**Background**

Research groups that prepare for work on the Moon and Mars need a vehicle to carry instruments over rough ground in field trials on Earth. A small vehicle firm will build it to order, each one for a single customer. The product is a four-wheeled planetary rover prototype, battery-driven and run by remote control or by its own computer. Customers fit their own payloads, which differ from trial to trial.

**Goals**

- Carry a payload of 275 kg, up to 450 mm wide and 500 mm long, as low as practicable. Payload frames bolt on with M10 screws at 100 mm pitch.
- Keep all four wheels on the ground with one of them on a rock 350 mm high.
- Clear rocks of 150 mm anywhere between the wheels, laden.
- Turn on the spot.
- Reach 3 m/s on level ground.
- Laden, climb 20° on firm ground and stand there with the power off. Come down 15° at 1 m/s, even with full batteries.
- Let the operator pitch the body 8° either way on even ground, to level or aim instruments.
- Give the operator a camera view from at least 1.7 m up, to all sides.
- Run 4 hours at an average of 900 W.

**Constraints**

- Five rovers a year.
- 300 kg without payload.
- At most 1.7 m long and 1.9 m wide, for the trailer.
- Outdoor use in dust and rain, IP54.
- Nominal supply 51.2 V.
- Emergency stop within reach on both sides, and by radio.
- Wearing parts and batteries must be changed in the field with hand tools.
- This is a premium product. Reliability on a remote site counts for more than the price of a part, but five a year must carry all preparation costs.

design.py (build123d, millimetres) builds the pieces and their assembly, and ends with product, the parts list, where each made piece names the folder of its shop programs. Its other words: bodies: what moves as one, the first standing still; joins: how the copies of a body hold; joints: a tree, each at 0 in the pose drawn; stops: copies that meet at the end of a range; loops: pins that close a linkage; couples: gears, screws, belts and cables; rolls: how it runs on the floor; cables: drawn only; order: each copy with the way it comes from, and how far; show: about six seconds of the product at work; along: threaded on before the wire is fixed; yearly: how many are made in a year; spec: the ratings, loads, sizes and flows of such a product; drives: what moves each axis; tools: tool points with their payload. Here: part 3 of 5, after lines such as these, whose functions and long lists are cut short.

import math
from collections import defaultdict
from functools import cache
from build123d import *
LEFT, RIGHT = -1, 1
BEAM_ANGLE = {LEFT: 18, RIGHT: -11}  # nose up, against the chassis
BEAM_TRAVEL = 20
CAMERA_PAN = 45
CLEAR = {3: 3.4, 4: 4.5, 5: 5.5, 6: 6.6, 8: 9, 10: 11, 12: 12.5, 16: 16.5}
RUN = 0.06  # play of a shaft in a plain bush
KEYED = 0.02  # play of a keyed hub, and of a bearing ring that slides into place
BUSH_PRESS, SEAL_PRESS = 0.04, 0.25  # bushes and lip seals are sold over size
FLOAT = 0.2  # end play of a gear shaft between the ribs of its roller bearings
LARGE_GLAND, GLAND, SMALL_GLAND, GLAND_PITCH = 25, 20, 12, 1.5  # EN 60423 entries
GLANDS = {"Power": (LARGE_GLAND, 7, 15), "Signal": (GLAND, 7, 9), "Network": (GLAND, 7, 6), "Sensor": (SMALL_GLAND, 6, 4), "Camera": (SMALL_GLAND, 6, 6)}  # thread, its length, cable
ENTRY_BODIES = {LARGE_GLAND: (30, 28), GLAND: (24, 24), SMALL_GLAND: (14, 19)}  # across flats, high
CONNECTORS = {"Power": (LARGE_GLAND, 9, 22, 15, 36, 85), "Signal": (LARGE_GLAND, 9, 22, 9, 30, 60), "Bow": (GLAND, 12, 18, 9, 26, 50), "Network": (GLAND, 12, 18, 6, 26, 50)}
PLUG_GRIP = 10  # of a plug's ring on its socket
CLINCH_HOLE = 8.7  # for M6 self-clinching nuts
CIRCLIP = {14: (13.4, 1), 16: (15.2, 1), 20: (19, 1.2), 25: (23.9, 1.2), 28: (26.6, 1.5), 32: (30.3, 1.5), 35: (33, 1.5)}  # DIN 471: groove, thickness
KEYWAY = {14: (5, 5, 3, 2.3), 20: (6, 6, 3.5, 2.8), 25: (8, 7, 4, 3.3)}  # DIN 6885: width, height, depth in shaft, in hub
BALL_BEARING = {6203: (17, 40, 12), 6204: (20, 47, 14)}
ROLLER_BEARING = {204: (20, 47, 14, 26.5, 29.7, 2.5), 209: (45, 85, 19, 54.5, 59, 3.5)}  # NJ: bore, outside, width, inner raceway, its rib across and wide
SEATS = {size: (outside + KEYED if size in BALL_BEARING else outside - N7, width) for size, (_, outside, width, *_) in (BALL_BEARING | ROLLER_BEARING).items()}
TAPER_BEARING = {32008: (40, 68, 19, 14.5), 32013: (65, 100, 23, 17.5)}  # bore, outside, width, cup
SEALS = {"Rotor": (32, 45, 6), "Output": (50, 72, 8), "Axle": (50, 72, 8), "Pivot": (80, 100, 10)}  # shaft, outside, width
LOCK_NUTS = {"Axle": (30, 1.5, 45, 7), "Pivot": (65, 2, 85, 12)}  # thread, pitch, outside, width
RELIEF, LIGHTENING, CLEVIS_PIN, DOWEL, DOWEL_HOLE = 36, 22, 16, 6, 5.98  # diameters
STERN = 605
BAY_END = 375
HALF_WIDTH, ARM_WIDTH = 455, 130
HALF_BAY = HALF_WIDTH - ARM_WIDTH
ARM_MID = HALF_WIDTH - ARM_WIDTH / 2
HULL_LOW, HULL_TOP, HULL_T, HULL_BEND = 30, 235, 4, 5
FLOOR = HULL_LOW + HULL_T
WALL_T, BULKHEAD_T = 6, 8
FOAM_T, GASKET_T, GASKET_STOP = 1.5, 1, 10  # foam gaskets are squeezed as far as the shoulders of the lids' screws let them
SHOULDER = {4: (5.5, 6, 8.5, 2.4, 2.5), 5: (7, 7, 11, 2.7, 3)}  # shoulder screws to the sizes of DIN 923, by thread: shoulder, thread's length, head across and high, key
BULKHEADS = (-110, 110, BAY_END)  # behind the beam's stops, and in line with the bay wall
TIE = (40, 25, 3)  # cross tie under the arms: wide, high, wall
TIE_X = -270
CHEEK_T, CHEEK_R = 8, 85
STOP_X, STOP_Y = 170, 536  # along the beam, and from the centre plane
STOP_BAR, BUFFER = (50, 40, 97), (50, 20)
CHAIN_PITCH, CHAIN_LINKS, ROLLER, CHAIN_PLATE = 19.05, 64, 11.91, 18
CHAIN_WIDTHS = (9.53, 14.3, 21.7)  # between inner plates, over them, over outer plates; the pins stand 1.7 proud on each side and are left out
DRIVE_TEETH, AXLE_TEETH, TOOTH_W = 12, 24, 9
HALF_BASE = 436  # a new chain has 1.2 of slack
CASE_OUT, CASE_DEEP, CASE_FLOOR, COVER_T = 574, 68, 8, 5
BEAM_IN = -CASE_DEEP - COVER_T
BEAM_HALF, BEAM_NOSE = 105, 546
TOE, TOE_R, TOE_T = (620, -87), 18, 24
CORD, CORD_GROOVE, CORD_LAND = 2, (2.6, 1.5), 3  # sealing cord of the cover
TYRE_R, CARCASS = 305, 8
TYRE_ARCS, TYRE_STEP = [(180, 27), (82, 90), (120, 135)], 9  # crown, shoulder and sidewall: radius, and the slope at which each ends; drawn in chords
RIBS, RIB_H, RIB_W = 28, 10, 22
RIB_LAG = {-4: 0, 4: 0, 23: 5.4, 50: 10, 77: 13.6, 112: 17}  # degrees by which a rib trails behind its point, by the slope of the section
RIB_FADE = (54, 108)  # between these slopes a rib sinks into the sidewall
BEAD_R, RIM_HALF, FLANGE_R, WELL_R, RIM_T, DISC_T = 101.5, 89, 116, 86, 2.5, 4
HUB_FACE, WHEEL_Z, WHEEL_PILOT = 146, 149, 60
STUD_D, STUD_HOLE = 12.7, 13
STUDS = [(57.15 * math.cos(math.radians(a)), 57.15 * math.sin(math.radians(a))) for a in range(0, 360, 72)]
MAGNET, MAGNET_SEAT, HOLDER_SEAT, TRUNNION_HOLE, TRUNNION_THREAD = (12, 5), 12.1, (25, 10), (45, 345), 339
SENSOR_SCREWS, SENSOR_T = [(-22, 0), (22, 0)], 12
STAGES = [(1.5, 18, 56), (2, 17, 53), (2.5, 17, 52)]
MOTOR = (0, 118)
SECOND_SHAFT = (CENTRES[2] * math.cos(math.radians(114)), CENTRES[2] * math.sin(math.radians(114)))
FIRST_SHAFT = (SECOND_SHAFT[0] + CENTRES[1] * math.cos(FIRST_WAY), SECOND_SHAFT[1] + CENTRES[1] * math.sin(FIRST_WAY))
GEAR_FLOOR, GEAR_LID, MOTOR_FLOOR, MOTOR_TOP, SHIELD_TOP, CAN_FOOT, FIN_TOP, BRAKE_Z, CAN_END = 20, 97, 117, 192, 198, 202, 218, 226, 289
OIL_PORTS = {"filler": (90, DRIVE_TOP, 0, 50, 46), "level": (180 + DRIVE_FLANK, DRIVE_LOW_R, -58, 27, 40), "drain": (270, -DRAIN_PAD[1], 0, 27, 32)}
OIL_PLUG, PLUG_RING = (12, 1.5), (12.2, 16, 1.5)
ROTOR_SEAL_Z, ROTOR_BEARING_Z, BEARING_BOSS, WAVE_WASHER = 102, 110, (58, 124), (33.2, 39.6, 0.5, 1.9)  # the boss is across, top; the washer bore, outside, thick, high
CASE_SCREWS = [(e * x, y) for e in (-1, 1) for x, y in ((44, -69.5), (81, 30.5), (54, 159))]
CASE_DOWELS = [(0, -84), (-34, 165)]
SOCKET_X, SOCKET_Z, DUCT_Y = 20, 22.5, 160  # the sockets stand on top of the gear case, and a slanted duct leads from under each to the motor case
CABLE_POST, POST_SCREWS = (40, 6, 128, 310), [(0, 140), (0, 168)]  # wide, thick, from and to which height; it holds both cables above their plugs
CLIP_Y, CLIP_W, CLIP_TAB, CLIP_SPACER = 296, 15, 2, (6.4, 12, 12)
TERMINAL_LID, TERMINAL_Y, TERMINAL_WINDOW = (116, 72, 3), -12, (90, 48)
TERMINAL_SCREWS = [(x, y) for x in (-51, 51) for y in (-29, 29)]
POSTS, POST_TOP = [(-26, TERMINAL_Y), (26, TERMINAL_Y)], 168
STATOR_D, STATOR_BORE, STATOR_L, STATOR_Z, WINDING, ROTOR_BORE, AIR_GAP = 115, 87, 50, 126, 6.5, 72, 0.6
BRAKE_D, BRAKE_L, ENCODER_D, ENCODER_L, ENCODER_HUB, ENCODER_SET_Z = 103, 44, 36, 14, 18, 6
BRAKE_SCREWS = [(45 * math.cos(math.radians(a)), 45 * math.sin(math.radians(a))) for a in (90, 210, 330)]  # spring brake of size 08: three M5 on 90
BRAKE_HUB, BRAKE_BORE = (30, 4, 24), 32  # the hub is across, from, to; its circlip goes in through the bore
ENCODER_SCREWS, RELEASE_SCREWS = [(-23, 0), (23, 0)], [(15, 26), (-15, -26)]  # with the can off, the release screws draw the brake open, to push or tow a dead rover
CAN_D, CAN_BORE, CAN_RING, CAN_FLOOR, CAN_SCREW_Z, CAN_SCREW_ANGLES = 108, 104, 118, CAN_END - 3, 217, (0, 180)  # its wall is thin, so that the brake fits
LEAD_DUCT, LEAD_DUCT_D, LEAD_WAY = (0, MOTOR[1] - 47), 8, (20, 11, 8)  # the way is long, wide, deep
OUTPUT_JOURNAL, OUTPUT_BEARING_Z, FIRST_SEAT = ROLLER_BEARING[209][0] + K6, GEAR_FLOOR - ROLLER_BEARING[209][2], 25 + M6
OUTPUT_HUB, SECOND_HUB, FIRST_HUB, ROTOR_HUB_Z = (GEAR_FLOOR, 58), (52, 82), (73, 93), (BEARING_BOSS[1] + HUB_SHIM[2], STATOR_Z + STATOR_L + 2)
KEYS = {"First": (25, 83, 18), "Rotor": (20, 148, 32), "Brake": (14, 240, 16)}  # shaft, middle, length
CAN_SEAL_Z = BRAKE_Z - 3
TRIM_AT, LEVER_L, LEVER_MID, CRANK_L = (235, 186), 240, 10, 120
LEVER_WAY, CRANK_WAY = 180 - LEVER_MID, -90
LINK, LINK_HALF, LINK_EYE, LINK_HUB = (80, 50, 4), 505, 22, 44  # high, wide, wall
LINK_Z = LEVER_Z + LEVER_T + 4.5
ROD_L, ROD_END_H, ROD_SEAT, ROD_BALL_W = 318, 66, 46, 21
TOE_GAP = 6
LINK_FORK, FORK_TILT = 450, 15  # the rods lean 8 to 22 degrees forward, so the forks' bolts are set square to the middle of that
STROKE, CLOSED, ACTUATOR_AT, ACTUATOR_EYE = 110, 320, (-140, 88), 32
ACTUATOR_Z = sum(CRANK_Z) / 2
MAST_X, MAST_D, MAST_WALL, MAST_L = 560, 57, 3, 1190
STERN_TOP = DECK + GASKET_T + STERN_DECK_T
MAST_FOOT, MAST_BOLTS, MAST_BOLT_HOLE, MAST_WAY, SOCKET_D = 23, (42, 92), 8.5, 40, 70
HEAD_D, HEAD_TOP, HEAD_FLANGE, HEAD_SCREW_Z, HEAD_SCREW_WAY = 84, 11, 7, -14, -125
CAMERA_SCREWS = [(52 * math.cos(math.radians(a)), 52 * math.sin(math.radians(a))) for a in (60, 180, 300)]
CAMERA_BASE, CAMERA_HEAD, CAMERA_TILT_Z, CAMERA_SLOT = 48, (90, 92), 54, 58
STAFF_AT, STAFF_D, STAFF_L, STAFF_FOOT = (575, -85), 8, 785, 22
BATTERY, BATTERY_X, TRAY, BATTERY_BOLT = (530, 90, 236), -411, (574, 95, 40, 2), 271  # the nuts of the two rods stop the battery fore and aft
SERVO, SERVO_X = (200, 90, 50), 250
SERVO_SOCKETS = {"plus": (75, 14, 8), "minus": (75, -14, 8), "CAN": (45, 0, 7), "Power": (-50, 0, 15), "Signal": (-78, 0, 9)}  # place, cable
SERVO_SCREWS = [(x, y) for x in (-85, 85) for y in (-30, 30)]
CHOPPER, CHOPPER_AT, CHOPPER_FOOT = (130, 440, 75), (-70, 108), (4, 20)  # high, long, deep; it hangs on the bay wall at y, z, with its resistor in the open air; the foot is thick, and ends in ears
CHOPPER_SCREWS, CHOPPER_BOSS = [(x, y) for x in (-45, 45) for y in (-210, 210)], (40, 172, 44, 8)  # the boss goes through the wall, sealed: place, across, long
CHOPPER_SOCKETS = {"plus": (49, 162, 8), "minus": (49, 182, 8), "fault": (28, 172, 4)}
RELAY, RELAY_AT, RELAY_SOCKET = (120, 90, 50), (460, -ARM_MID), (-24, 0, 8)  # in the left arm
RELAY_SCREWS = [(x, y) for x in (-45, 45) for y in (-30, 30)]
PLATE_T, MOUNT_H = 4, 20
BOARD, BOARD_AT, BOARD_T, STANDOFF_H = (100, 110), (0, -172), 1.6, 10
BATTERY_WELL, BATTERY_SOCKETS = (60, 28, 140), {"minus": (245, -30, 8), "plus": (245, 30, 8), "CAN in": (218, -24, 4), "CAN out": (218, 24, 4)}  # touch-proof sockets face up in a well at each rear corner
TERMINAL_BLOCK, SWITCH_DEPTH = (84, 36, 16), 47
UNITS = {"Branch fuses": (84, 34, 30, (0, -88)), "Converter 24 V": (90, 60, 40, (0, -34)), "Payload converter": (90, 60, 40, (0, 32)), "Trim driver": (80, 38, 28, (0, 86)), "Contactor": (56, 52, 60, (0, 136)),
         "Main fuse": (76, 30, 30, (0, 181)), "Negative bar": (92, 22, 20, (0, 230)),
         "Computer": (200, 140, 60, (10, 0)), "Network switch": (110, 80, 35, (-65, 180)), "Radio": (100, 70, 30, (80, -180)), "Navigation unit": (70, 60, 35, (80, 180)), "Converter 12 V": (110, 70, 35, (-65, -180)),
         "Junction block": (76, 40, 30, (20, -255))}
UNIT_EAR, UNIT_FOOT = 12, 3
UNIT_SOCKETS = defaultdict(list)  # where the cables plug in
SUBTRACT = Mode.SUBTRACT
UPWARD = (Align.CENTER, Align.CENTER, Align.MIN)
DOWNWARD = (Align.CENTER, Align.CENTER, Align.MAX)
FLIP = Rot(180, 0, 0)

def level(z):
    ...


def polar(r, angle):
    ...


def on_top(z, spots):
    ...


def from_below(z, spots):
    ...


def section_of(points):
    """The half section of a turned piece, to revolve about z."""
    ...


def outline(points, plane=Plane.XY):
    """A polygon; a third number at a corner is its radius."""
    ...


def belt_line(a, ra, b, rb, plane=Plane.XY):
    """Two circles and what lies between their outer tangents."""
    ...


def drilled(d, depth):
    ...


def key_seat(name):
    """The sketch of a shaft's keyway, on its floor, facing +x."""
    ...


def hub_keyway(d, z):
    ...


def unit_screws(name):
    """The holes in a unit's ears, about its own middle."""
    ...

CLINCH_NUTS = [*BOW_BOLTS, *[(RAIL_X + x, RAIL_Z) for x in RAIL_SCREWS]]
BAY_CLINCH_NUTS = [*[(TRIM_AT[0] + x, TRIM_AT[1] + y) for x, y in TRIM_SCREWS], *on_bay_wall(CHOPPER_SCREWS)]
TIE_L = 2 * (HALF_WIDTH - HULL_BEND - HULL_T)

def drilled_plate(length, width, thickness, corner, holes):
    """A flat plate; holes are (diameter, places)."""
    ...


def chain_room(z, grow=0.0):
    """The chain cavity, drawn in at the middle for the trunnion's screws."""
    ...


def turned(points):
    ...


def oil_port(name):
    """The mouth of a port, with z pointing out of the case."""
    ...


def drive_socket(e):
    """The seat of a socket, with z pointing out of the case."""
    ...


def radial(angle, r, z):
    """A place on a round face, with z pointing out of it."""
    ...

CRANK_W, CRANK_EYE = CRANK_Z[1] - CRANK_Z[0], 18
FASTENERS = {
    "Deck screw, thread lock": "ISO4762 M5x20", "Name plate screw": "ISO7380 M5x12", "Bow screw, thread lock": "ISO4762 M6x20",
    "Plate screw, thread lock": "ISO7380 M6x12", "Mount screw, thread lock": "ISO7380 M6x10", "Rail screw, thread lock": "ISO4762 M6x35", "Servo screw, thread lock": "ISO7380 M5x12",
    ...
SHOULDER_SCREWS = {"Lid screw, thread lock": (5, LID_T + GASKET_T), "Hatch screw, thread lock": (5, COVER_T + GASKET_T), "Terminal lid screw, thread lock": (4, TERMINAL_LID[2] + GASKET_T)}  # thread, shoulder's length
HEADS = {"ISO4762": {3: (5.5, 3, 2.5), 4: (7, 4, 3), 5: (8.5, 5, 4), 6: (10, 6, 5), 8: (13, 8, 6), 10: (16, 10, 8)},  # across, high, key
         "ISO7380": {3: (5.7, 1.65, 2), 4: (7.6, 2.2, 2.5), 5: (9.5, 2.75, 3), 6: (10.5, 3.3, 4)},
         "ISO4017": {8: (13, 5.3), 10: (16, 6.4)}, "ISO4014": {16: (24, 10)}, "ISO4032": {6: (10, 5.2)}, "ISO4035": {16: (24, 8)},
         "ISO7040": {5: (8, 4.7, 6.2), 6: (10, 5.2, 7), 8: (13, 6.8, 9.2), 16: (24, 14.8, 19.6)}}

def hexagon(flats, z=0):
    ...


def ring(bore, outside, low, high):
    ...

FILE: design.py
def make_fastener(name):
    standard, size = FASTENERS[name].split()
    d, *length = map(int, size[1:].split("x"))
    across, high, *rest = HEADS.get(standard, {}).get(d, (0, 0))
    with BuildPart() as piece:
        if length:
            revolve(section_of([(0, 0), (0, -length[0]), (d, -length[0], min(0.6, 0.12 * d)), (d, 0)]), Axis.Z)
        if standard in ("ISO4762", "ISO7380"):
            crown = [(across, high, high / 10)] if standard == "ISO4762" else [(across, 0.15 * high), (0.8 * across, 0.65 * high), (0.5 * across, high)]
            revolve(section_of([(0, 0), (across, 0), *crown, (0, high)]), Axis.Z)
            extrude(hexagon(rest[0], high), -0.55 * high, mode=SUBTRACT)
        elif standard == "ISO4026":
            extrude(hexagon(d / 2), -d / 2, mode=SUBTRACT)
        elif standard == "CLINCH":
            revolve(section_of([(d, -0.9), (CLINCH_HOLE, -0.9), (CLINCH_HOLE, 0), (11, 0), (11, 4), (d, 4)]), Axis.Z)
        elif standard != "ROD":
            extrude(hexagon(across), high)
            if rest:
                revolve(section_of([(d, high), (across - 0.2, high), (across - 0.2, rest[0], 0.8), (d, rest[0])]), Axis.Z)
            if not length:
                Cylinder(d / 2, high, align=UPWARD, mode=SUBTRACT)
    return piece.part


def make_shoulder_screw(name):
    d, grip = SHOULDER_SCREWS[name]
    shoulder, length, across, high, key = SHOULDER[d]
    with BuildPart() as screw:
        revolve(section_of([(0, -grip - length), (d, -grip - length, 0.5), (d, -grip), (shoulder, -grip), (shoulder, 0), (across, 0), (across, high, 1), (0, high)]), Axis.Z)
        extrude(hexagon(key, high), -high, mode=SUBTRACT)
    return screw.part


INNER_RING = {6203: 24.4, 6204: 28.6}


def make_outer_ring(size):
    _, outside, width = BALL_BEARING[size]
    return turned([(INNER_RING[size] + 0.2, 0), (outside, 0, 0.3), (outside, width, 0.3), (INNER_RING[size] + 0.2, width)])


def make_inner_ring(size):
    bore, _, width = BALL_BEARING[size]
    return turned(ring(bore, INNER_RING[size], 0, width))


def make_roller_ring(size):
    """The outer ring with its rollers; it slides over the inner ring."""
    _, outside, width, race, rib, rib_w = ROLLER_BEARING[size]
    return turned([(race + 0.1, rib_w), (rib + 4, rib_w), (rib + 4, 0), (outside, 0, 0.3), (outside, width, 0.3), (rib + 4, width), (rib + 4, width - rib_w), (race + 0.1, width - rib_w)])


def make_ribbed_ring(size):
    """The inner ring; its rib lies on z = 0."""
    bore, _, width, race, rib, rib_w = ROLLER_BEARING[size]
    return turned([(bore, 0), (rib, 0), (rib, rib_w - 0.05), (race, rib_w - 0.05), (race, width, 0.8), (bore, width)])


def make_wave_washer():
    bore, outside, thickness, high = WAVE_WASHER
    wave = lambda d: Edge.make_spline([(*polar(d / 2, a), (high - thickness) / 2 * (1 + math.cos(math.radians(3 * a)))) for a in range(0, 360, 10)], periodic=True)
    with BuildPart() as washer:
        extrude(Face.make_surface_from_curves(wave(bore), wave(outside)), thickness, dir=(0, 0, 1))
    return washer.part


def make_cup(size):
    """The cup's back lies on z = 0, and the cone's at the bearing's width."""
    _, outside, _, cup = TAPER_BEARING[size]
    return turned([(0.86 * outside, 0), (outside, 0, 0.8), (outside, cup), (outside - 4, cup)])


def make_cone(size):
    bore, outside, width, cup = TAPER_BEARING[size]
    rib = (bore + outside) / 2
    return turned([(bore, 0), (rib - 6, 0), (0.86 * outside - 0.1, 0.3), (outside - 4.1, cup), (outside - 5, cup + 1.5), (rib, cup + 2), (rib, width), (bore, width, 0.8)])


def make_lip_seal(name):
    shaft, outside, width = SEALS[name]
    return turned([(shaft - 0.4, 0.5), (shaft + 5, 0), (outside + SEAL_PRESS, 0, 0.4), (outside + SEAL_PRESS, width, 0.4), (shaft + 3, width), (shaft - 0.4, width - 1), (shaft + 3, width / 2)])


def make_lock_nut(name):
    """A slotted bearing nut with a locking insert."""
    d, _, outside, width = LOCK_NUTS[name]
    with BuildPart() as nut:
        revolve(section_of([(d, 0), (outside - 7, 0), (outside, 2), (outside, width, 0.5), (d, width)]), Axis.Z)
        with PolarLocations(outside / 2, 4):
            Box(5, 6, width, align=UPWARD, mode=SUBTRACT)
    return nut.part


def make_circlip(d):
    groove, thickness = CIRCLIP[d]
    with BuildPart() as clip:
        with BuildSketch():
            Circle(groove / 2 + 1 + d / 12)
            with Locations((d / 2 + 1.5, -4), (d / 2 + 1.5, 4)):
                Circle(2.8)
                Circle(1, mode=SUBTRACT)
            Circle(groove / 2, mode=SUBTRACT)
            Rectangle(d, 2, align=(Align.MIN, Align.CENTER), mode=SUBTRACT)
        extrude(amount=thickness)
    return clip.part


def make_key(name):
    with BuildPart() as key:
        extrude(key_seat(name), KEYWAY[KEYS[name][0]][1])
    return key.part


def make_washer(bore, outside, thickness):
    return turned(ring(bore, outside, 0, thickness))


def make_magnet():
    return turned([(0, 0), (MAGNET[0], 0, 0.2), (*MAGNET, 0.2), (0, MAGNET[1])])


def make_dowel(d, length):
    return turned([(0, 0), (d, 0, d / 10), (d, length, d / 10), (0, length)])


def make_flanged_bush(bore, outside, length, flange, flange_t):
    """As sold: the bore closes to size when the bush is pressed in. The flange's underside lies on z = 0."""
    bore, outside = bore + BUSH_PRESS, outside + BUSH_PRESS
    return turned([(bore, flange_t - length), (outside, flange_t - length, 0.3), (outside, 0), (flange, 0), (flange, flange_t), (bore, flange_t, 0.3)])


def make_o_ring(seat_d):
    """A 2 mm cord that lies on the diameter given, in a gap of 1.55."""
    with BuildPart() as o_ring:
        Torus(seat_d / 2 + 0.8, 1)
    return o_ring.part


def make_cover_cord():
    way = chain_room(0, CORD_LAND).wire()
    with BuildPart() as cord:
        with BuildSketch(Plane(way @ 0, z_dir=way % 0)):
            Circle(CORD / 2)
        sweep(path=way)
    return cord.part


def make_gland(name):
    d, thread, lead = GLANDS[name]
    bore, (flats, high) = lead + 0.2, ENTRY_BODIES[d]
    with BuildPart() as gland:
        revolve(section_of([(bore, -thread), (d, -thread, 0.6), (d, 0), (flats - 3, 0), (flats - 3, high, 2), (bore, high)]), Axis.Z)
        extrude(hexagon(flats), 4)
        extrude(hexagon(flats, 8), high - 12)
        with Locations((0, 0, high)):
            add(drilled(bore, high), mode=SUBTRACT)
    return gland.part


def make_threaded_fitting(d, thread, flats, points):
    """A thread down from z = 0, a hexagon on it and a turned top."""
    with BuildPart() as fitting:
        revolve(section_of([(0, -thread), (d, -thread, 0.5), (d, 0), (0, 0)]), Axis.Z)
        extrude(hexagon(flats), points[0][1])
        revolve(section_of([(0, points[0][1]), *points, (0, points[-1][1])]), Axis.Z)
    return fitting.part


def make_grease_nipple():
    return make_threaded_fitting(6, 5.5, 7, [(5, 3), (4, 6), (6.5, 8), (4.5, 10.5)])


def make_breather():
    return make_threaded_fitting(GLAND, 7, 24, [(20, 5), (20, 7), (23, 7), (23, 13, 2)])


def make_case_vent():
    return make_threaded_fitting(6, 5, 10, [(9, 3), (9, 6, 1)])


def make_filler_plug():
    return make_threaded_fitting(OIL_PLUG[0], 12, 17, [(14, 5), (14, 10), (18, 10), (18, 18, 2)])


def make_oil_plug():
    with BuildPart() as plug:
        revolve(section_of([(0, -12), (OIL_PLUG[0], -12, 0.8), (OIL_PLUG[0], 0), (17, 0), (17, 3, 0.3), (0, 3)]), Axis.Z)
        extrude(hexagon(6, 3), -7, mode=SUBTRACT)
    return plug.part


def make_socket(kind):
    """It screws into a wall; the plug's ring screws over its barrel and its keyed collar."""
    d, thread, high, lead = CONNECTORS[kind][:4]
    with BuildPart() as socket:
        add(make_threaded_fitting(d, thread, ENTRY_BODIES[d][0], [(d, 4), (d, high)]))
        with Locations((0, 0, high)):
            add(keyed_socket(lead))
    return socket.part


def make_plug(kind):
    """The ring's mouth lies on z = 0, and the cable leaves the top through the plug's own clamp."""
    d, _, _, lead, across, long = CONNECTORS[kind]
    collar = PLUG_GRIP + 4.2
    return turned([(d, 0), (across, 0, 1), (across, 20, 1), (across - 4, 20), (across - 4, 0.7 * long), (lead + 7, 0.8 * long), (lead + 7, long, 1), (0, long),
                   (0, collar), (lead + 6.4, collar), (lead + 6.4, PLUG_GRIP), (d, PLUG_GRIP)])


def plug_seat(kind):
    return Pos(0, 0, CONNECTORS[kind][2] - PLUG_GRIP)


def plug_top(kind):
    """How far a plugged-in plug stands off the socket's wall."""
    return CONNECTORS[kind][2] - PLUG_GRIP + CONNECTORS[kind][5]


CLIP_Z = {"Power": CLIP_SPACER[2], "Signal": CLIP_SPACER[2] + CLIP_TAB}  # the two clips lie back to back under one screw


def make_cable_clip(kind):
    """The tab lies on z = 0, with its hole on the origin; the cable runs along y."""
    r = SOCKET_Z - CLIP_Z[kind]
    with BuildPart() as clip:
        with BuildSketch(Plane.XZ):
            add(outline([(-CLIP_W / 2, 0), (SOCKET_X, 0), (SOCKET_X, CLIP_TAB), (-CLIP_W / 2, CLIP_TAB)]))
            with Locations((SOCKET_X, r)):
                Circle(r)
                Circle(CONNECTORS[kind][3] / 2 + 0.1, mode=SUBTRACT)
        extrude(amount=CLIP_W / 2, both=True)
        Cylinder(CLEAR[6] / 2, CLIP_TAB, align=UPWARD, mode=SUBTRACT)
    return clip.part


def make_panel_socket():
    return make_threaded_fitting(GLAND, 16, 25, [(22, 4), (22, 14), (24, 14), (24, 22, 1)])


def make_standoff():
    with BuildPart() as standoff:
        extrude(hexagon(5.5), STANDOFF_H)
        Cylinder(1.5, 5, align=DOWNWARD)
        with Locations((0, 0, STANDOFF_H)):
            add(drilled(3, 7), mode=SUBTRACT)
    return standoff.part


def make_buffer():
    return turned([(0, -28), (10, -28, 0.6), (10, 0), (BUFFER[0], 0), (BUFFER[0], 3), (BUFFER[0] - 6, BUFFER[1], 3), (0, BUFFER[1])])


def make_rubber_mount():
    return turned([(6, 0), (20, 0), (20, MOUNT_H), (6, MOUNT_H), (6, MOUNT_H - 7), (0, MOUNT_H - 7), (0, 7), (6, 7)])


def tube_plug(head, shank):
    """The head lies on the tube's end, at z = 0."""
    with BuildPart() as plug:
        Box(*head, 3, align=UPWARD)
        chamfer(plug.edges().group_by(Axis.Z)[-1], 1)
        Box(*shank, 12, align=DOWNWARD)
        with Locations((0, 0, -12)):
            Box(shank[0] - 5, shank[1] - 5, 12, align=UPWARD, mode=SUBTRACT)
    return plug.part


def make_tie_plug():
    return tube_plug(TIE[:2], [side - 2 * TIE[2] + 0.06 for side in TIE[:2]])


def make_clevis_pin():
    (groove, thickness), d = CIRCLIP[CLEVIS_PIN], CLEVIS_PIN - RUN
    far, near = -CRANK_W - 0.3 - thickness, -CRANK_W - 0.2
    return turned([(0, -56), (d, -56, 0.6), (d, far), (groove, far), (groove, near), (d, near), (d, 0), (24, 0), (24, 4, 1), (0, 4)])


ROD_BALL = 28.58


def make_rod_end():
    """The bore runs along y and the stud up z."""
    with BuildPart() as eye:
        revolve(section_of([(0, 0), (16, 0), (16, ROD_END_H, 1), (0, ROD_END_H)]), Axis.Z)
        Cylinder(21, 15, rotation=(90, 0, 0))
        Sphere(ROD_BALL / 2 + 0.02, mode=SUBTRACT)
        with Locations((0, -16.5, 0), (0, 16.5, 0)):
            Cylinder(15, 20, rotation=(90, 0, 0), mode=SUBTRACT)
    return eye.part


def make_rod_end_ball():
    with BuildPart() as ball:
        Sphere(ROD_BALL / 2)
        Box(ROD_BALL + 1, ROD_BALL + 1, ROD_BALL_W, mode=Mode.INTERSECT)
        Cylinder(8, ROD_BALL_W, mode=SUBTRACT)
    return ball.part


# ================================================================ Bought: wheels and chains
def tread(t, lift=0):
    """Radius and z of the tyre's section where it has the slope t: 0 at the crown, 90 at the widest place."""
    centre, radius = Vector(TYRE_R - RIB_H - TYRE_ARCS[0][0], 0), TYRE_ARCS[0][0]
    for (_, end), (following, _) in zip(TYRE_ARCS, TYRE_ARCS[1:]):
        if abs(t) > end:
            centre, radius = centre + polar(radius - following, end), following
    r, z, _ = centre + polar(radius + lift, abs(t))
    return r, math.copysign(z, t)


def rib_height(t):
    return RIB_H - (RIB_H + 1) * max(0, (t - RIB_FADE[0]) / (RIB_FADE[1] - RIB_FADE[0])) ** 2


def rib_edge(t, side):
    """A point on the leading or trailing edge of a rib, whose point lies on +x."""
    r, z = tread(t, RIB_H / 2)
    return Vector(*polar(r, RIB_LAG[t] + side * math.degrees(RIB_W / 2 / TYRE_R)), z)


def make_tyre():
    slopes, shoulder = range(0, RIB_FADE[1] + 1, TYRE_STEP), Plane((0, 0, 0), (0, 1, 0), (1, 0, 1))
    with BuildPart(mode=Mode.PRIVATE) as rib:
        revolve(outline([*[tread(t, rib_height(t)) for t in slopes], *[tread(t, -CARCASS / 2) for t in reversed(slopes)]], Plane.XZ.rotated((0, 0, -360 / RIBS))), Axis.Z, 3 * 360 / RIBS)
        with BuildSketch(shoulder):
            with BuildLine():
                Polyline([tuple(shoulder.to_local_coords(rib_edge(t, side)))[:2] for side in (-1, 1) for t in list(RIB_LAG)[::side]], close=True)
            make_face()
        extrude(amount=TYRE_R, dir=shoulder.z_dir, mode=Mode.INTERSECT)
        mirror(about=Plane.XY)
    outside = [tread(t) for t in range(0, TYRE_ARCS[-1][1] + 1, TYRE_STEP)]
    bead = [(FLANGE_R - 4, RIM_HALF), (BEAD_R, RIM_HALF), (BEAD_R, RIM_HALF - 16)]
    half = [*outside, *bead, *[tread(t, -CARCASS) for t in range(TYRE_ARCS[-1][1] - TYRE_STEP, -1, -2 * TYRE_STEP)]]
    with BuildPart() as tyre:
        revolve(outline([*half, *[(r, -z) for r, z in half[-2:0:-1]]], Plane.XZ), Axis.Z)
        add([rib.part.rotate(Axis.Z, 360 * k / RIBS, transform=True) for k in range(RIBS)])
    return tyre.part


def make_rim():
    air = [(WELL_R, 32), (BEAD_R, 52), (BEAD_R, RIM_HALF), (FLANGE_R - 4, RIM_HALF), (FLANGE_R, RIM_HALF + 4), (FLANGE_R, RIM_HALF + 11)]
    eye = [(FLANGE_R - RIM_T, RIM_HALF + 11), (FLANGE_R - RIM_T, RIM_HALF + 5), (FLANGE_R - 5, RIM_HALF + RIM_T), (BEAD_R - RIM_T, RIM_HALF + RIM_T), (BEAD_R - RIM_T, 53), (WELL_R - RIM_T, 33)]
    back = HUB_FACE - WHEEL_Z
    disc = [(WELL_R - RIM_T, back + DISC_T), (WHEEL_PILOT / 2 + 0.1, back + DISC_T), (WHEEL_PILOT / 2 + 0.1, back), (WELL_R - RIM_T, back)]
    with BuildPart() as rim:
        revolve(section_of([(2 * r, z) for r, z in [*air, *eye, *disc, *[(r, -z) for r, z in (air + eye)[::-1]]]]), Axis.Z)
        with Locations(*on_top(back + DISC_T, STUDS)):
            add(drilled(13.5, DISC_T), mode=SUBTRACT)
        with Locations(Rot(0, 0, 36) * Pos(92, 0, 42) * Rot(0, -52, 0)):  # valve
            Cylinder(4, 28, align=UPWARD)
    return rim.part


STUD_L = 38


def make_wheel_stud():
    """The knurl under the head is pressed into the flange."""
    return turned([(0, -STUD_L), (STUD_D, -STUD_L, 1), (STUD_D, -10), (STUD_HOLE + 0.06, -10), (STUD_HOLE + 0.06, 0), (18, 0), (18, 4, 1), (0, 4)])


def make_wheel_nut():
    with BuildPart() as nut:
        extrude(hexagon(19), 16)
        Cylinder(12, 3, align=UPWARD)
        Cylinder(STUD_D / 2, 16, align=UPWARD, mode=SUBTRACT)
    return nut.part


DRIVE_R, AXLE_R = (CHAIN_PITCH / 2 / math.sin(math.pi / teeth) for teeth in (DRIVE_TEETH, AXLE_TEETH))
CHAIN_SLOPE = math.degrees(math.asin((AXLE_R - DRIVE_R) / HALF_BASE))
AXLE_WRAP, DRIVE_WRAP = AXLE_TEETH * (0.5 + CHAIN_SLOPE / 180), DRIVE_TEETH * (0.5 - CHAIN_SLOPE / 180)
CHAIN_RUN = (CHAIN_LINKS - AXLE_WRAP - DRIVE_WRAP) / 2
TANGENT = 90 + CHAIN_SLOPE


def chain_pin(k):
    """Pin 0 leaves the top of the drive sprocket, toward the axle on +x."""
    axle = Vector(HALF_BASE, 0)
    if CHAIN_RUN < k <= CHAIN_RUN + AXLE_WRAP:
        return axle + polar(AXLE_R, TANGENT - (k - CHAIN_RUN) * 360 / AXLE_TEETH)
    if k > CHAIN_LINKS - DRIVE_WRAP:
        return Vector(polar(DRIVE_R, TANGENT + (CHAIN_LINKS - k) * 360 / DRIVE_TEETH))
    way, share = (1, k / CHAIN_RUN) if k <= CHAIN_RUN else (-1, (CHAIN_LINKS - DRIVE_WRAP - k) / CHAIN_RUN)
    return Vector(polar(DRIVE_R, way * TANGENT)) * (1 - share) + (axle + polar(AXLE_R, way * TANGENT)) * share


def chain_plate(width):
    """The round ends are drawn as halves of an octagon."""
    return [tuple(Vector(polar(width / 2, a)) + (math.copysign(CHAIN_PITCH / 2, math.cos(math.radians(a))), 0))[:2] for a in (22.5 + 45 * k for k in range(8))]


def make_chain():
    pins = [chain_pin(k) for k in range(CHAIN_LINKS)]
    between, inner, outer = (w / 2 for w in CHAIN_WIDTHS)
    with BuildPart(mode=Mode.PRIVATE) as plates:
        for first, low, high, width in ((0, between, inner, CHAIN_PLATE), (1, inner, outer, CHAIN_PLATE - 2)):
            with BuildSketch(level(low)):
                with Locations(*[Pos((a + b) / 2) * Rot(0, 0, math.degrees(math.atan2((b - a).Y, (b - a).X))) for a, b in zip(pins[first::2], (pins + pins)[first + 1::2])]):
                    Polygon(*chain_plate(width), align=None)
            extrude(amount=high - low)
    with BuildPart() as chain:
        with BuildSketch():
            with Locations(*pins):
                RegularPolygon(ROLLER / 2, 12)
        extrude(amount=between, both=True)
        add([plates.part, plates.part.mirror(Plane.XY)])
    return chain.part


# ================================================================ Bought: drive and trim units
def make_stator():
    low, high = STATOR_Z, STATOR_Z + STATOR_L
    inside, outside = STATOR_BORE + 2, STATOR_D - 5.6
    return turned([(STATOR_BORE, low), (inside, low), (inside, low - WINDING, 2), (outside, low - WINDING, 2), (outside, low), (STATOR_D, low), (STATOR_D, high), (outside, high),
                   (outside, high + WINDING, 2), (inside, high + WINDING, 2), (inside, high), (STATOR_BORE, high)])


def make_rotor():
    return turned(ring(ROTOR_BORE, STATOR_BORE - 2 * AIR_GAP, STATOR_Z - 2, STATOR_Z + STATOR_L + 2))


BRAKE_LEAD = (-2, LEAD_DUCT[1] - MOTOR[1], 20)


def make_brake():
    with BuildPart() as brake:
        revolve(section_of([(BRAKE_HUB[0] + 0.2, 0), (BRAKE_D, 0), (BRAKE_D, 1.5), (77, 1.5), (77, 10), (BRAKE_D, 10), (BRAKE_D, BRAKE_L, 1), (BRAKE_BORE, BRAKE_L), (BRAKE_BORE, 10), (BRAKE_HUB[0] + 0.2, 10)]), Axis.Z)
        with Locations(*BRAKE_SCREWS):
            Cylinder(4.5, 10, align=UPWARD)
            Cylinder(CLEAR[5] / 2, BRAKE_L, align=UPWARD, mode=SUBTRACT)
        with Locations((0, BRAKE_LEAD[1] + 2.5, 0)):  # the leads lie in a groove along the rim
            Box(12, 12, BRAKE_L, align=(Align.CENTER, Align.MAX, Align.MIN), mode=SUBTRACT)
        with Locations(*on_top(BRAKE_L, ENCODER_SCREWS)):
            add(drilled(3, 8), mode=SUBTRACT)
        with Locations(*on_top(BRAKE_L, RELEASE_SCREWS)):
            add(turned([(0, 0), (5, 0), (5, 2), (8.5, 2), (8.5, 7, 0.5), (0, 7)]))
        with BuildSketch(level(BRAKE_L + 7)):
            with Locations(*RELEASE_SCREWS):
                add(hexagon(4))
        extrude(amount=-3, mode=SUBTRACT)
        with Locations(Pos(BRAKE_LEAD) * Pos(-1.5, 0.5, 0)):
            Box(6, 6, 8, align=UPWARD)
    return brake.part


def make_brake_hub():
    with BuildPart() as hub:
        revolve(section_of(ring(14, *BRAKE_HUB)), Axis.Z)
        extrude(hub_keyway(14, BRAKE_HUB[1]), BRAKE_HUB[2] - BRAKE_HUB[1], mode=SUBTRACT)
    return hub.part


def make_encoder():
    with BuildPart() as encoder:
        with BuildSketch():
            SlotCenterToCenter(2 * ENCODER_SCREWS[1][0], 9)
            with Locations(*ENCODER_SCREWS):
                Circle(CLEAR[3] / 2, mode=SUBTRACT)
        extrude(amount=2)
        Cylinder(ENCODER_D / 2, ENCODER_L, align=UPWARD)
        Cylinder(ENCODER_HUB / 2 + 0.3, ENCODER_L - 2, align=UPWARD, mode=SUBTRACT)
        with Locations(radial(90, ENCODER_D / 2, ENCODER_SET_Z)):
            add(drilled(CLEAR[3], ENCODER_D / 2), mode=SUBTRACT)
    return encoder.part


def make_encoder_hub():
    with BuildPart() as hub:
        revolve(section_of(ring(10 + KEYED, ENCODER_HUB, 1, ENCODER_L - 3)), Axis.Z)
        with Locations(radial(90, ENCODER_HUB / 2, ENCODER_SET_Z)):
            add(drilled(3, ENCODER_HUB / 2), mode=SUBTRACT)
    return hub.part


def make_terminal_block():
    return drilled_plate(*TERMINAL_BLOCK, 2, [(CLEAR[4], [(x, 0) for x, _ in POSTS])])


def make_angle_sensor():
    with BuildPart() as sensor:
        add(drilled_plate(56, 32, 4, 10, [(CLEAR[4], SENSOR_SCREWS)]))
        revolve(section_of([(0, -15), (20, -15, 0.5), (20, 0), (30, 0), (30, SENSOR_T, 1.5), (0, SENSOR_T)]), Axis.Z)
    return sensor.part


ACTUATOR_GEARBOX, ACTUATOR_R, ACTUATOR_MOTOR, ACTUATOR_ROD = (24, 90), 36, 68, 30


def make_actuator():
    """The rear pin runs along y through the origin; the rod goes out along z."""
    low, high = ACTUATOR_GEARBOX
    with BuildPart() as actuator:
        extrude(belt_line((0, 0), ACTUATOR_R, (-ACTUATOR_MOTOR, 0), ACTUATOR_R, level(low)), high - low)
        Box(ACTUATOR_R, ACTUATOR_EYE, low, align=UPWARD)
        Cylinder(ACTUATOR_R / 2, ACTUATOR_EYE, rotation=(90, 0, 0))
        Cylinder(CLEVIS_PIN / 2 + 0.1, ACTUATOR_EYE, rotation=(90, 0, 0), mode=SUBTRACT)
        revolve(section_of([(ACTUATOR_ROD + 0.1, high), (56, high), (56, CLOSED - 64), (58, CLOSED - 64), (58, CLOSED - 50, 1), (ACTUATOR_ROD + 0.1, CLOSED - 50)]), Axis.Z)
        with Locations((-ACTUATOR_MOTOR, 0, high)):
            add(turned([(0, 0), (66, 0), (66, 130, 3), (0, 130)]))
    return actuator.part


def make_actuator_rod():
    """The front pin runs along y through the origin."""
    with BuildPart() as rod:
        revolve(section_of([(0, ACTUATOR_GEARBOX[1] - CLOSED), (ACTUATOR_ROD, ACTUATOR_GEARBOX[1] - CLOSED), (ACTUATOR_ROD, 0), (0, 0)]), Axis.Z)
        Cylinder(ACTUATOR_R / 2, ACTUATOR_EYE, rotation=(90, 0, 0))
        Cylinder(CLEVIS_PIN / 2 + 0.1, ACTUATOR_EYE, rotation=(90, 0, 0), mode=SUBTRACT)
    return rod.part


# ================================================================ Bought: electrics and camera
def make_battery():
    with BuildPart() as battery:
        Box(*BATTERY, align=UPWARD)
        chamfer(battery.edges(), 3)
        with Locations(*on_top(BATTERY[2], [((BATTERY[0] - BATTERY_WELL[0]) / 2, e * (BATTERY[1] - BATTERY_WELL[1]) / 2) for e in (-1, 1)])):
            Box(*BATTERY_WELL, align=DOWNWARD, mode=SUBTRACT)
        for x, y, lead in BATTERY_SOCKETS.values():
            with Locations((x, y, BATTERY[2] - BATTERY_WELL[2])):
                add(keyed_socket(lead))
        with Locations(*on_top(BATTERY[2], [(-140, 0), (140, 0)])):  # sunk handles
            Box(100, 70, 32, align=DOWNWARD, mode=SUBTRACT)
            Box(100, 20, 12, align=DOWNWARD)
    return battery.part


def keyed_socket(lead):
    """The collar of a socket, on z = 0, for the plug of a cable of that diameter."""
    with BuildPart() as collar:
        revolve(section_of(ring(lead + 4, lead + 6, 0, 4)), Axis.Z)
        with Locations((0, lead / 2 + 1.8, 0)):
            Box(1.5, 1.4, 4, align=UPWARD)
    return collar.part


def floor_unit(size, screws, sockets):
    """A case that is screwed to the hull's floor from below, which cools it."""
    with BuildPart() as case:
        Box(*size, align=UPWARD)
        fillet(case.edges().filter_by(Axis.Z), 5)
        with Locations(*from_below(0, screws)):
            add(drilled(5, 10), mode=SUBTRACT)
        for x, y, lead in sockets:
            with Locations((x, y, size[2])):
                add(keyed_socket(lead))
    return case.part


def make_servo_drive():
    return floor_unit(SERVO, SERVO_SCREWS, SERVO_SOCKETS.values())


def make_brake_chopper():
    """Its back lies on z = 0. The resistor stands in a slotted guard, and the switch in the closed end over the boss."""
    (high, long, deep), (foot, ear), (x, y, across, reach) = CHOPPER, CHOPPER_FOOT, CHOPPER_BOSS
    with BuildPart() as chopper:
        Box(high, long - 2 * ear, deep, align=UPWARD)
        chamfer(chopper.edges().group_by(Axis.Z)[-1], 3)
        add(drilled_plate(high, long, foot, 5, [(CLEAR[6], CHOPPER_SCREWS)]))
        with Locations(*[(e * high / 2, 22 * k - 180, deep / 2 + foot) for e in (-1, 1) for k in range(12)]):
            Box(20, 8, deep - 30, mode=SUBTRACT)
        with Locations((x, y, 0)):
            Cylinder(across / 2, reach, align=DOWNWARD)
        for x, y, lead in CHOPPER_SOCKETS.values():
            with Locations(Pos(x, y, -reach) * FLIP):
                add(keyed_socket(lead))
    return chopper.part


def make_safety_relay():
    return floor_unit(RELAY, RELAY_SCREWS, [RELAY_SOCKET])


def make_unit(name):
    length, width, height = UNITS[name][:3]
    with BuildPart() as unit:
        with BuildSketch():
            RectangleRounded(length, width, min(width / 4, 10))
        extrude(amount=height)
        chamfer(unit.edges().group_by(Axis.Z)[-1], 1)
        add(drilled_plate(length + 2 * UNIT_EAR, width, UNIT_FOOT, 4, [(CLEAR[4], unit_screws(name))]))
        for x, y, lead in UNIT_SOCKETS[name]:
            with Locations((x, y, height)):
                add(keyed_socket(lead))
    return unit.part


def make_stop_button():
    return turned([(0, -14), (22, -14, 0.5), (22, 0), (30, 0), (30, 10, 1), (22, 10), (22, 22), (40, 24), (40, 33), (30, 38), (0, 39)])


def make_isolator_key():
    with BuildPart() as key:
        revolve(section_of([(0, -24), (22, -24, 0.5), (22, 0), (44, 0), (44, 8, 2), (0, 8)]), Axis.Z)
        extrude(belt_line((-18, 0), 5, (18, 0), 5, level(8)), 18)
    return key.part

def make_switch_block(size):
    """What hangs under a lid: the ring nut and the contacts."""
    with BuildPart() as block:
        Cylinder(15, 12, align=DOWNWARD)
        with Locations((0, 0, -12)):
            Box(size, size, SWITCH_DEPTH - 12, align=DOWNWARD)
        add(drilled(22, 13), mode=SUBTRACT)
    return block.part


def make_antenna():
    return turned([(0, -14), (12, -14, 0.6), (12, 0), (64, 0), (64, 6), (52, 16, 3), (0, 18)])


def make_panel_nut(d, flats, high):
    with BuildPart() as nut:
        extrude(hexagon(flats), high)
        Cylinder(d / 2, high, align=UPWARD, mode=SUBTRACT)
    return nut.part


def make_camera_base():
    with BuildPart() as base:
        revolve(section_of([(0, 0), (120, 0, 1), (120, 13, 1), (110, 13), (110, 17), (118, 17, 1), (118, 27, 2), (102, 33), (98, CAMERA_BASE, 2), (40.1, CAMERA_BASE), (40.1, CAMERA_BASE - 14), (0, CAMERA_BASE - 14)]), Axis.Z)
        with Locations(*from_below(0, CAMERA_SCREWS)):
            add(drilled(5, 11), mode=SUBTRACT)
    return base.part


def make_camera_yoke():
    across, high = CAMERA_HEAD
    with BuildPart() as yoke:
        revolve(section_of([(0, -14), (40, -14), (40, 0.5), (across, 0.5), (across, high), (0, high)]), Axis.Z)
        fillet(yoke.edges().group_by(Axis.Z)[-1], 24)
        with Locations((0, 0, 14)):
            Box(across, CAMERA_SLOT, high, align=UPWARD, mode=SUBTRACT)
        with Locations((0, 0, CAMERA_TILT_Z)):
            Cylinder(6.05, CAMERA_SLOT + 12, rotation=(90, 0, 0), mode=SUBTRACT)
    return yoke.part


CAMERA_BALL, CAMERA_FACE, CAMERA_WINDOW = 39, -30, (46, 40, 2)


def make_camera_head():
    """It tilts about y and looks along -x."""
    with BuildPart() as head:
        Cylinder(CAMERA_BALL, CAMERA_SLOT - 0.4, rotation=(90, 0, 0))
        fillet(head.edges().filter_by(GeomType.CIRCLE), 3)
        Cylinder(6, CAMERA_SLOT + 11.8, rotation=(90, 0, 0))
        with Locations((CAMERA_FACE, 0, 0)):
            Box(20, CAMERA_SLOT, 2 * CAMERA_BALL, align=(Align.MAX, Align.CENTER, Align.CENTER), mode=SUBTRACT)
    return head.part


def make_camera_window():
    with BuildPart() as window:
        with BuildSketch(Plane.YZ.offset(CAMERA_FACE)):
            RectangleRounded(*CAMERA_WINDOW[:2], 12)
        extrude(amount=-CAMERA_WINDOW[2])
    return window.part


def make_flag_staff():
    return turned([(0, 0), (STAFF_D, 0, 0.5), (STAFF_D, STAFF_L, 1), (0, STAFF_L)])


# ================================================================ Frames
SIDES = {LEFT: "left", RIGHT: "right"}
HALF_TRACK = CASE_OUT + WHEEL_Z
ROLL = -math.degrees(math.atan(HALF_BASE * math.sin(math.radians(BEAM_ANGLE[LEFT] - BEAM_ANGLE[RIGHT])) / (2 * HALF_TRACK)))


def tyre_drop(t):
    r, z = tread(t, RIB_H)
    return r * math.cos(math.radians(ROLL)) - (z + HALF_TRACK) * math.sin(math.radians(ROLL))


CONTACT, CONTACT_LAG = max(range(0, 45, TYRE_STEP), key=tyre_drop), 1.5  # the slope at which a leaning tyre stands on the floor, and a rib's lag there
GROUND = Pos(0, 0, tyre_drop(CONTACT) + 0.15) * Rot(ROLL, 0, 0)
CHASSIS = GROUND * Rot(0, -BEAM_ANGLE[RIGHT], 0)
STERN_FRAME = CHASSIS * Plane.YZ.offset(STERN).location


def side_frame(s, angle, y=0):
    """z points outboard, so that the same pieces serve both sides."""
    return CHASSIS * Rot(0, angle, 0) * Plane((0, s * y, 0), (-s, 0, 0), (0, s, 0)).location


BEAMS = {s: side_frame(s, BEAM_ANGLE[s], CASE_OUT) for s in SIDES}
TOE_BALL_Z = BEAM_IN - TOE_GAP - ROD_BALL_W / 2
TOES = {s: BEAMS[s] * Pos(-s * TOE[0], TOE[1], TOE_BALL_Z) for s in SIDES}


def turn(angle):
    return Rot(0, 0, angle)


def differential(trim, swing):
    """Frames of lever and link."""
    lever = STERN_FRAME * Pos(*TRIM_AT) * turn(LEVER_WAY + trim)
    return lever, lever * Pos(LEVER_L, 0) * turn(swing - LEVER_WAY - trim) * Pos(0, 0, LINK_Z)


def link_eye(link, s):
    return link * Pos(s * LINK_HALF, 0, LINK[1] / 2) * Rot(FORK_TILT, 0, 0)


def settle():
    """The angles of lever and link at which both tie rods reach their beams."""
    trim = swing = 0
    for _ in range(60):
        left, right = ((link_eye(differential(trim, swing)[1], s).position - TOES[s].position).length - ROD_L for s in SIDES)
        trim, swing = trim + math.degrees((left + right) / 2 / LEVER_L), swing + math.degrees((left - right) / 2 / LINK_HALF)
    return trim, swing


TRIM, SWING = settle()
LEVER, LINK_FRAME = differential(TRIM, SWING)
CRANK = STERN_FRAME * Pos(*TRIM_AT) * turn(TRIM + CRANK_WAY)
ACTUATOR_PINS = [STERN_FRAME * Pos(*ACTUATOR_AT, ACTUATOR_Z), CRANK * Pos(CRANK_L, 0, ACTUATOR_Z)]
ACTUATOR_SPAN = ACTUATOR_PINS[1].position - ACTUATOR_PINS[0].position
UP, DOWN = (0, 0, 1), (0, 0, -1)


def heading(frame, way=UP):
    return (frame * Pos(way)).position - frame.position


def numbers(vector):
    return [round(v, 8) for v in vector]


def aimed(origin, z_way, y_way):
    return Plane(origin, y_way.cross(z_way), z_way).location


ACTUATOR = aimed(ACTUATOR_PINS[0].position, ACTUATOR_SPAN, heading(STERN_FRAME, DOWN))
RODS = {s: aimed(TOES[s].position, link_eye(LINK_FRAME, s).position - TOES[s].position, heading(TOES[s])) for s in SIDES}
MAST = CHASSIS * Pos(MAST_X, 0, STERN_TOP)
MAST_TOP = MAST * Pos(0, 0, MAST_FOOT + MAST_L)
CAMERA_YOKE = MAST_TOP * Pos(0, 0, HEAD_TOP + CAMERA_BASE) * turn(CAMERA_PAN)
CAMERA_TILT = CAMERA_YOKE * Pos(0, 0, CAMERA_TILT_Z)


def bearing_from(a, b):
    return math.degrees(math.atan2(b[1] - a[1], b[0] - a[0]))


def meshed(wheel_at, wheel_angle, pinion_at, stage):
    """The angle of a pinion that is in mesh with its wheel."""
    way, (_, pinion, wheel) = bearing_from(wheel_at, pinion_at), STAGES[stage]
    return way + 180 + 180 / pinion + (way - wheel_angle) * wheel / pinion


SECOND_ANGLE = meshed((0, 0), TANGENT, SECOND_SHAFT, 2)
FIRST_ANGLE = meshed(SECOND_SHAFT, SECOND_ANGLE, FIRST_SHAFT, 1)
ROTOR_ANGLE = meshed(FIRST_SHAFT, FIRST_ANGLE, MOTOR, 0)
AXLE_ANGLE = TANGENT + (CHAIN_RUN + 2) * 360 / AXLE_TEETH

# ================================================================ Places and order of assembly
PLACES, BODIES, JOINS = defaultdict(list), defaultdict(list, {"right beam": []}), []
JOINTS, COUPLES, STOPS, LOOPS, DRIVES, WHEELS = [], [], [], [], [], []


def put(name, body, places):
    """Sets copies of a piece on a body, and gives their names."""
    copies = [f"{name}-{len(PLACES[name]) + k + 1}" for k in range(len(places))]
    PLACES[name] += places
    BODIES[body] += copies
    return copies


def join(copies, others, how):
    JOINS.extend([a, b, how] for a in copies for b in others)


class Bench:
    """The steps of one group. Places are given in its frame; a piece comes from its own +z, unless a way is given."""

    def __init__(self, frame, body):
        self.frame, self.body, self.steps = frame, body, []

    def step(self, copies, way, travel, **words):
        self.steps.append({"put": copies, **(words or {"from": numbers(way), "travel": travel})})

    def fit(self, name, places=(Pos(),), travel=60, way=None, body=None, **words):
        places = [self.frame * at for at in (places if isinstance(places, (list, tuple)) else [places])]
        copies = put(name, body or self.body, places)
        self.step(copies, heading(self.frame, way) if way else heading(places[0]), travel, **words)
        return copies

    def unit(self, parts, at, travel=60, way=None):
        """The fixed and the moving part of a bought unit; parts are (name, body) or (name, body, shift)."""
        copies = [put(name, body, [self.frame * at * (shift[0] if shift else Pos())])[0] for name, body, *shift in parts]
        self.step(copies, heading(self.frame, way) if way else heading(self.frame * at), travel)
        return [[copy] for copy in copies]

    def take(self, name, bench, travel=0, way=UP, **words):
        """Puts on a group that was built aside."""
        self.steps.append({"group": name, "steps": bench.steps})
        self.step(["@" + name], heading(bench.frame, way), travel, **words)


def moves(*ways):
    """Straight moves in the chassis, from a piece's place outward."""
    return [numbers(heading(CHASSIS, way)) for way in ways]


def hinge(name, on, frame, way=UP, moves=None, **words):
    JOINTS.append({"name": name, "type": "hinge", "on": on, "moves": moves or name, "at": numbers(frame.position), "axis": numbers(heading(frame, way)), **words})


def upright(y):
    """A plate that stands along the chassis; its thickness runs from y toward the left."""
    return Pos(0, y, 0) * Rot(90, 0, 0)


def across(x):
    """A plate that stands across the chassis; its thickness runs aft from x."""
    return Plane.YZ.offset(x).location


def facing(s, x, y, z):
    """A place on a wall, with z toward the side s."""
    return Pos(x, y, z) * Rot(-90 * s, 0, 0)


rover = Bench(CHASSIS, "chassis")
PIVOTS = {s: CHASSIS.inverse() * side_frame(s, 0) for s in SIDES}

# ---- The welded chassis (TIG); the lid threads are tapped, and the pivot seats bored, after welding
hull = rover.fit("Hull")
walls, housings, stop_bars, bulkheads = {}, {}, {}, []
for s in SIDES:
    wall = Bench(CHASSIS, "chassis")
    walls[s] = wall.fit("Arm wall", upright(s * (HALF_BAY + WALL_T / 2) + WALL_T / 2))
    join(wall.fit("Clinch nut", [facing(s, x, s * (HALF_BAY + WALL_T), z) for x, z in CLINCH_NUTS], 10), walls[s], "press")
    rover.take(f"{SIDES[s]} wall", wall, 220)
    join(walls[s], hull, "weld")
    frames = rover.fit("Bulkhead", [Pos(x, s * ARM_MID, 0) * turn(90 - 90 * s) * across(-BULKHEAD_T / 2) for x in BULKHEADS], 220, UP)
    join(frames, hull + walls[s], "weld")
    bulkheads += frames[:2]  # these lie under the deck's bridge; the third stands in the lid's opening
    outer = rover.fit("Outer cheek", PIVOTS[s] * Pos(0, 0, HALF_WIDTH))
    inner = rover.fit("Inner cheek", PIVOTS[s] * Pos(0, 0, HALF_BAY - CHEEK_T), way=(0, -s, 0))
    housings[s] = rover.fit("Pivot housing", PIVOTS[s], 190)
    stop_bars[s] = [PIVOTS[s] * turn(e * BEAM_TRAVEL) * Pos(e * STOP_X, BEAM_HALF + BUFFER[1] + STOP_BAR[1] / 2, HALF_WIDTH + CHEEK_T) for e in (-1, 1)]
    join(outer, hull + housings[s] + rover.fit("Stop bar", stop_bars[s]), "weld")
    join(inner, walls[s] + housings[s], "weld")
    join(housings[s], hull + walls[s], "weld")
join(rover.fit("Actuator clevis", Pos(STERN + ACTUATOR_Z, ACTUATOR_AT[0], FLOOR) * turn(90), 220), hull, "weld")
wall = Bench(CHASSIS * across(BAY_END), "chassis")
bay_wall = wall.fit("Bay wall")
join(wall.fit("Clinch nut", on_top(HULL_T, BAY_CLINCH_NUTS), 10), bay_wall, "press")
rover.take("bay wall", wall, 220, (0, 1, 0))
join(bay_wall, hull + walls[LEFT] + walls[RIGHT], "weld")
join(rover.fit("Deck", Pos(0, 0, HULL_TOP)), hull + walls[LEFT] + walls[RIGHT] + bay_wall + bulkheads, "weld")
tie = rover.fit("Cross tie", Pos(TIE_X, 0, HULL_LOW - TIE[1] / 2) * Rot(90, 0, 0), way=DOWN)
join(tie, hull, "weld")
for s in SIDES:
    join(rover.fit("Tie plug", facing(s, TIE_X, s * TIE_L / 2, HULL_LOW - TIE[1] / 2), 30), tie, "press")


def drive_lines(s):
    """The cables of a drive, and the end of the beam toward which each plugs in; the power cable is the forward one."""
    return ("Power", s), ("Signal", -s)


def build_drive(s):
    """Motor, brake, encoder and three gear stages; gives the bench and the drive shaft."""
    side, case = SIDES[s], f"{SIDES[s]} beam"
    output, second, first, rotor = (f"{side} {shaft}" for shaft in ("drive", "second shaft", "first shaft", "rotor"))
    frames = {output: turn(TANGENT), second: Pos(SECOND_SHAFT) * turn(SECOND_ANGLE), first: Pos(FIRST_SHAFT) * turn(FIRST_ANGLE), rotor: Pos(MOTOR) * turn(ROTOR_ANGLE)}
    drive = Bench(BEAMS[s], case)

    # The roller bearings come apart: each ring is pressed home by itself, and the shafts and the motor case then slide in by hand
    gear_case = drive.fit("Gear case")
    join(drive.fit("Dowel", on_top(GEAR_LID - 10, CASE_DOWELS), 20) + drive.fit("Output seal", Pos(0, 0, -CASE_FLOOR), 20, DOWN), gear_case, "press")
    join(drive.fit("Output bearing", Pos(0, 0, OUTPUT_BEARING_Z), 100) + drive.fit("Gear bearing", on_top(GEAR_FLOOR - SEATS[204][1], [SECOND_SHAFT, FIRST_SHAFT]), 100), gear_case, "press")
    race = drive.fit("Output bearing inner ring", Pos(0, 0, GEAR_FLOOR) * FLIP, 100, UP, output)  # a sleeve backs it from the open gear room
    shafts = {output: drive.fit("Drive shaft", frames[output], 130, DOWN, output)}
    wheels = {output: drive.fit("Output wheel", frames[output], 100, body=output)}
    drive.fit("Output circlip", frames[output] * Pos(0, 0, OUTPUT_HUB[1] + 0.05), 100, body=output)
    join(race + drive.fit("Gear bearing inner ring", Pos(0, 0, GEAR_LID), 20, body=output), shafts[output], "press")
    for body, name, hub in ((second, "Second", SECOND_HUB), (first, "First", FIRST_HUB)):
        shaft = Bench(BEAMS[s] * frames[body], body)
        shafts[body] = shaft.fit(f"{name} pinion")
        if body == first:
            shaft.fit("First key", way=(1, 0, 0))
        wheels[body] = shaft.fit(f"{name} wheel")
        shaft.fit(f"{name} circlip", Pos(0, 0, hub[1] + 0.05))
        for end in (Pos(0, 0, GEAR_LID), Pos(0, 0, GEAR_FLOOR) * FLIP):
            join(shaft.fit("Gear bearing inner ring", end, 20), shafts[body], "press")
        drive.take(body, shaft, 110)
    join(wheels[first], shafts[first], "press")

    motor = Bench(BEAMS[s], case)
    motor_case = motor.fit("Motor case")
    join(motor.fit("Gear bearing", on_top(GEAR_LID + FLOAT, [(0, 0), SECOND_SHAFT, FIRST_SHAFT]), 30, DOWN) + motor.fit("Rotor seal", Pos(*MOTOR, ROTOR_SEAL_Z), 20, DOWN), motor_case, "press")
    stator = motor.fit("Stator", Pos(MOTOR), 80)
    join(stator, motor_case, "glue")
    motor.fit("Terminal block", Pos(0, TERMINAL_Y, POST_TOP))
    motor.fit("Terminal block screw, thread lock", on_top(POST_TOP + TERMINAL_BLOCK[2], POSTS))
    drive.take(f"{side} motor case", motor, 40)
    for kind, e in drive_lines(s):  # their pigtails are drawn through the ducts while the channels are open
        drive.fit(f"{kind} socket", drive_socket(e), 20)
    drive.fit("Cable post", Pos(0, 0, -CABLE_POST[1]), 20, DOWN)
    drive.fit("Post screw, thread lock", from_below(-CABLE_POST[1], POST_SCREWS), 25)

    # The ball bearings are tight on the rotor's shaft only; a wave washer preloads them
    shaft = Bench(BEAMS[s] * frames[rotor], rotor)
    shafts[rotor] = shaft.fit("Rotor shaft")
    outer, inner = shaft.unit([("Rotor bearing", case), ("Rotor bearing inner ring", rotor)], Pos(0, 0, ROTOR_BEARING_Z), 190)
    join(outer, motor_case, "glue")
    shaft.fit("Hub shim", Pos(0, 0, BEARING_BOSS[1]), 170)
    shaft.fit("Rotor key", way=(1, 0, 0))
    hub = shaft.fit("Rotor hub", travel=170)
    shaft.fit("Rotor circlip", Pos(0, 0, ROTOR_HUB_Z[1] + 0.05), 110)
    magnets = shaft.fit("Rotor", travel=170)
    join(magnets, hub, "glue")
    join(inner + shaft.unit([("Tail bearing", case), ("Tail bearing inner ring", rotor)], Pos(0, 0, MOTOR_TOP), 100)[1], shafts[rotor], "press")
    shaft.fit("Brake key", way=(1, 0, 0))
    drive.take(rotor, shaft, 130)

    # The brake goes on the loose shield, where its lead and the encoder's are drawn through in plain sight; the encoder is screwed on after the hub's circlip
    shield, brake = Bench(BEAMS[s], case), Pos(*MOTOR, BRAKE_Z)
    shield.fit("End shield")
    shield.fit("Wave washer", Pos(*MOTOR, MOTOR_TOP + SEATS[6203][1]), 30, DOWN)
    shield.unit([("Brake", case), ("Brake hub", rotor, turn(ROTOR_ANGLE))], brake)
    shield.fit("Brake screw, thread lock", [brake * at for at in on_top(BRAKE_L, BRAKE_SCREWS)])
    drive.take(f"{side} end shield", shield, 100)
    drive.fit("Case screw", on_top(SHIELD_TOP, CASE_SCREWS), 130)
    drive.fit("Brake circlip", frames[rotor] * Pos(0, 0, BRAKE_Z + BRAKE_HUB[2] + 0.05), 45, body=rotor)
    drive.unit([("Encoder", case), ("Encoder hub", rotor)], brake * Pos(0, 0, BRAKE_L))
    drive.fit("Encoder screw, thread lock", [brake * at for at in on_top(BRAKE_L + 2, ENCODER_SCREWS)])
    drive.fit("Encoder set screw, thread lock", brake * radial(90, ENCODER_HUB / 2, BRAKE_L + ENCODER_SET_Z), 25, body=rotor)
    can = Bench(BEAMS[s] * Pos(MOTOR), case)
    can.fit("Brake cover")
    can.fit("Cover O-ring", Pos(0, 0, CAN_SEAL_Z), in_place="opened")
    drive.take(f"{side} brake cover", can, 100)
    for angle in CAN_SCREW_ANGLES:
        drive.fit("Brake cover screw, thread lock", Pos(MOTOR) * radial(angle, CAN_RING / 2, CAN_SCREW_Z), 25)
    window = Pos(0, TERMINAL_Y, FIN_TOP)
    drive.fit("Terminal gasket", window, 30)
    drive.fit("Terminal lid", window * Pos(0, 0, GASKET_T))
    drive.fit("Terminal lid screw, thread lock", [window * at for at in on_top(GASKET_T + TERMINAL_LID[2], TERMINAL_SCREWS)])
    for name in OIL_PORTS:
        drive.fit("Plug ring", oil_port(name), 10)
        drive.fit("Filler plug" if name == "filler" else "Oil plug", oil_port(name) * Pos(0, 0, PLUG_RING[2]), 20)

    for body, frame in frames.items():
        hinge(body, case, BEAMS[s] * frame, (0, 0, -s))
    for follower, leader, (_, pinion, wheel) in zip((rotor, first, second), (first, second, output), STAGES):
        COUPLES.insert(0, {"follows": follower, "drive": leader, "ratio": -wheel / pinion, "between": shafts[follower] + wheels[leader]})
    DRIVES.append({"joint": output, "by": stator + magnets, "rated": 230, "peak": 640, "speed": 1320, "brake": True})  # 3.5 m/s; above 600 degrees a second the field is weakened and the torque falls
    return drive, shafts[output]


def taper(bench, name, housing, at, travel=40):
    join(bench.fit(name + " cup", at, travel), housing, "press")
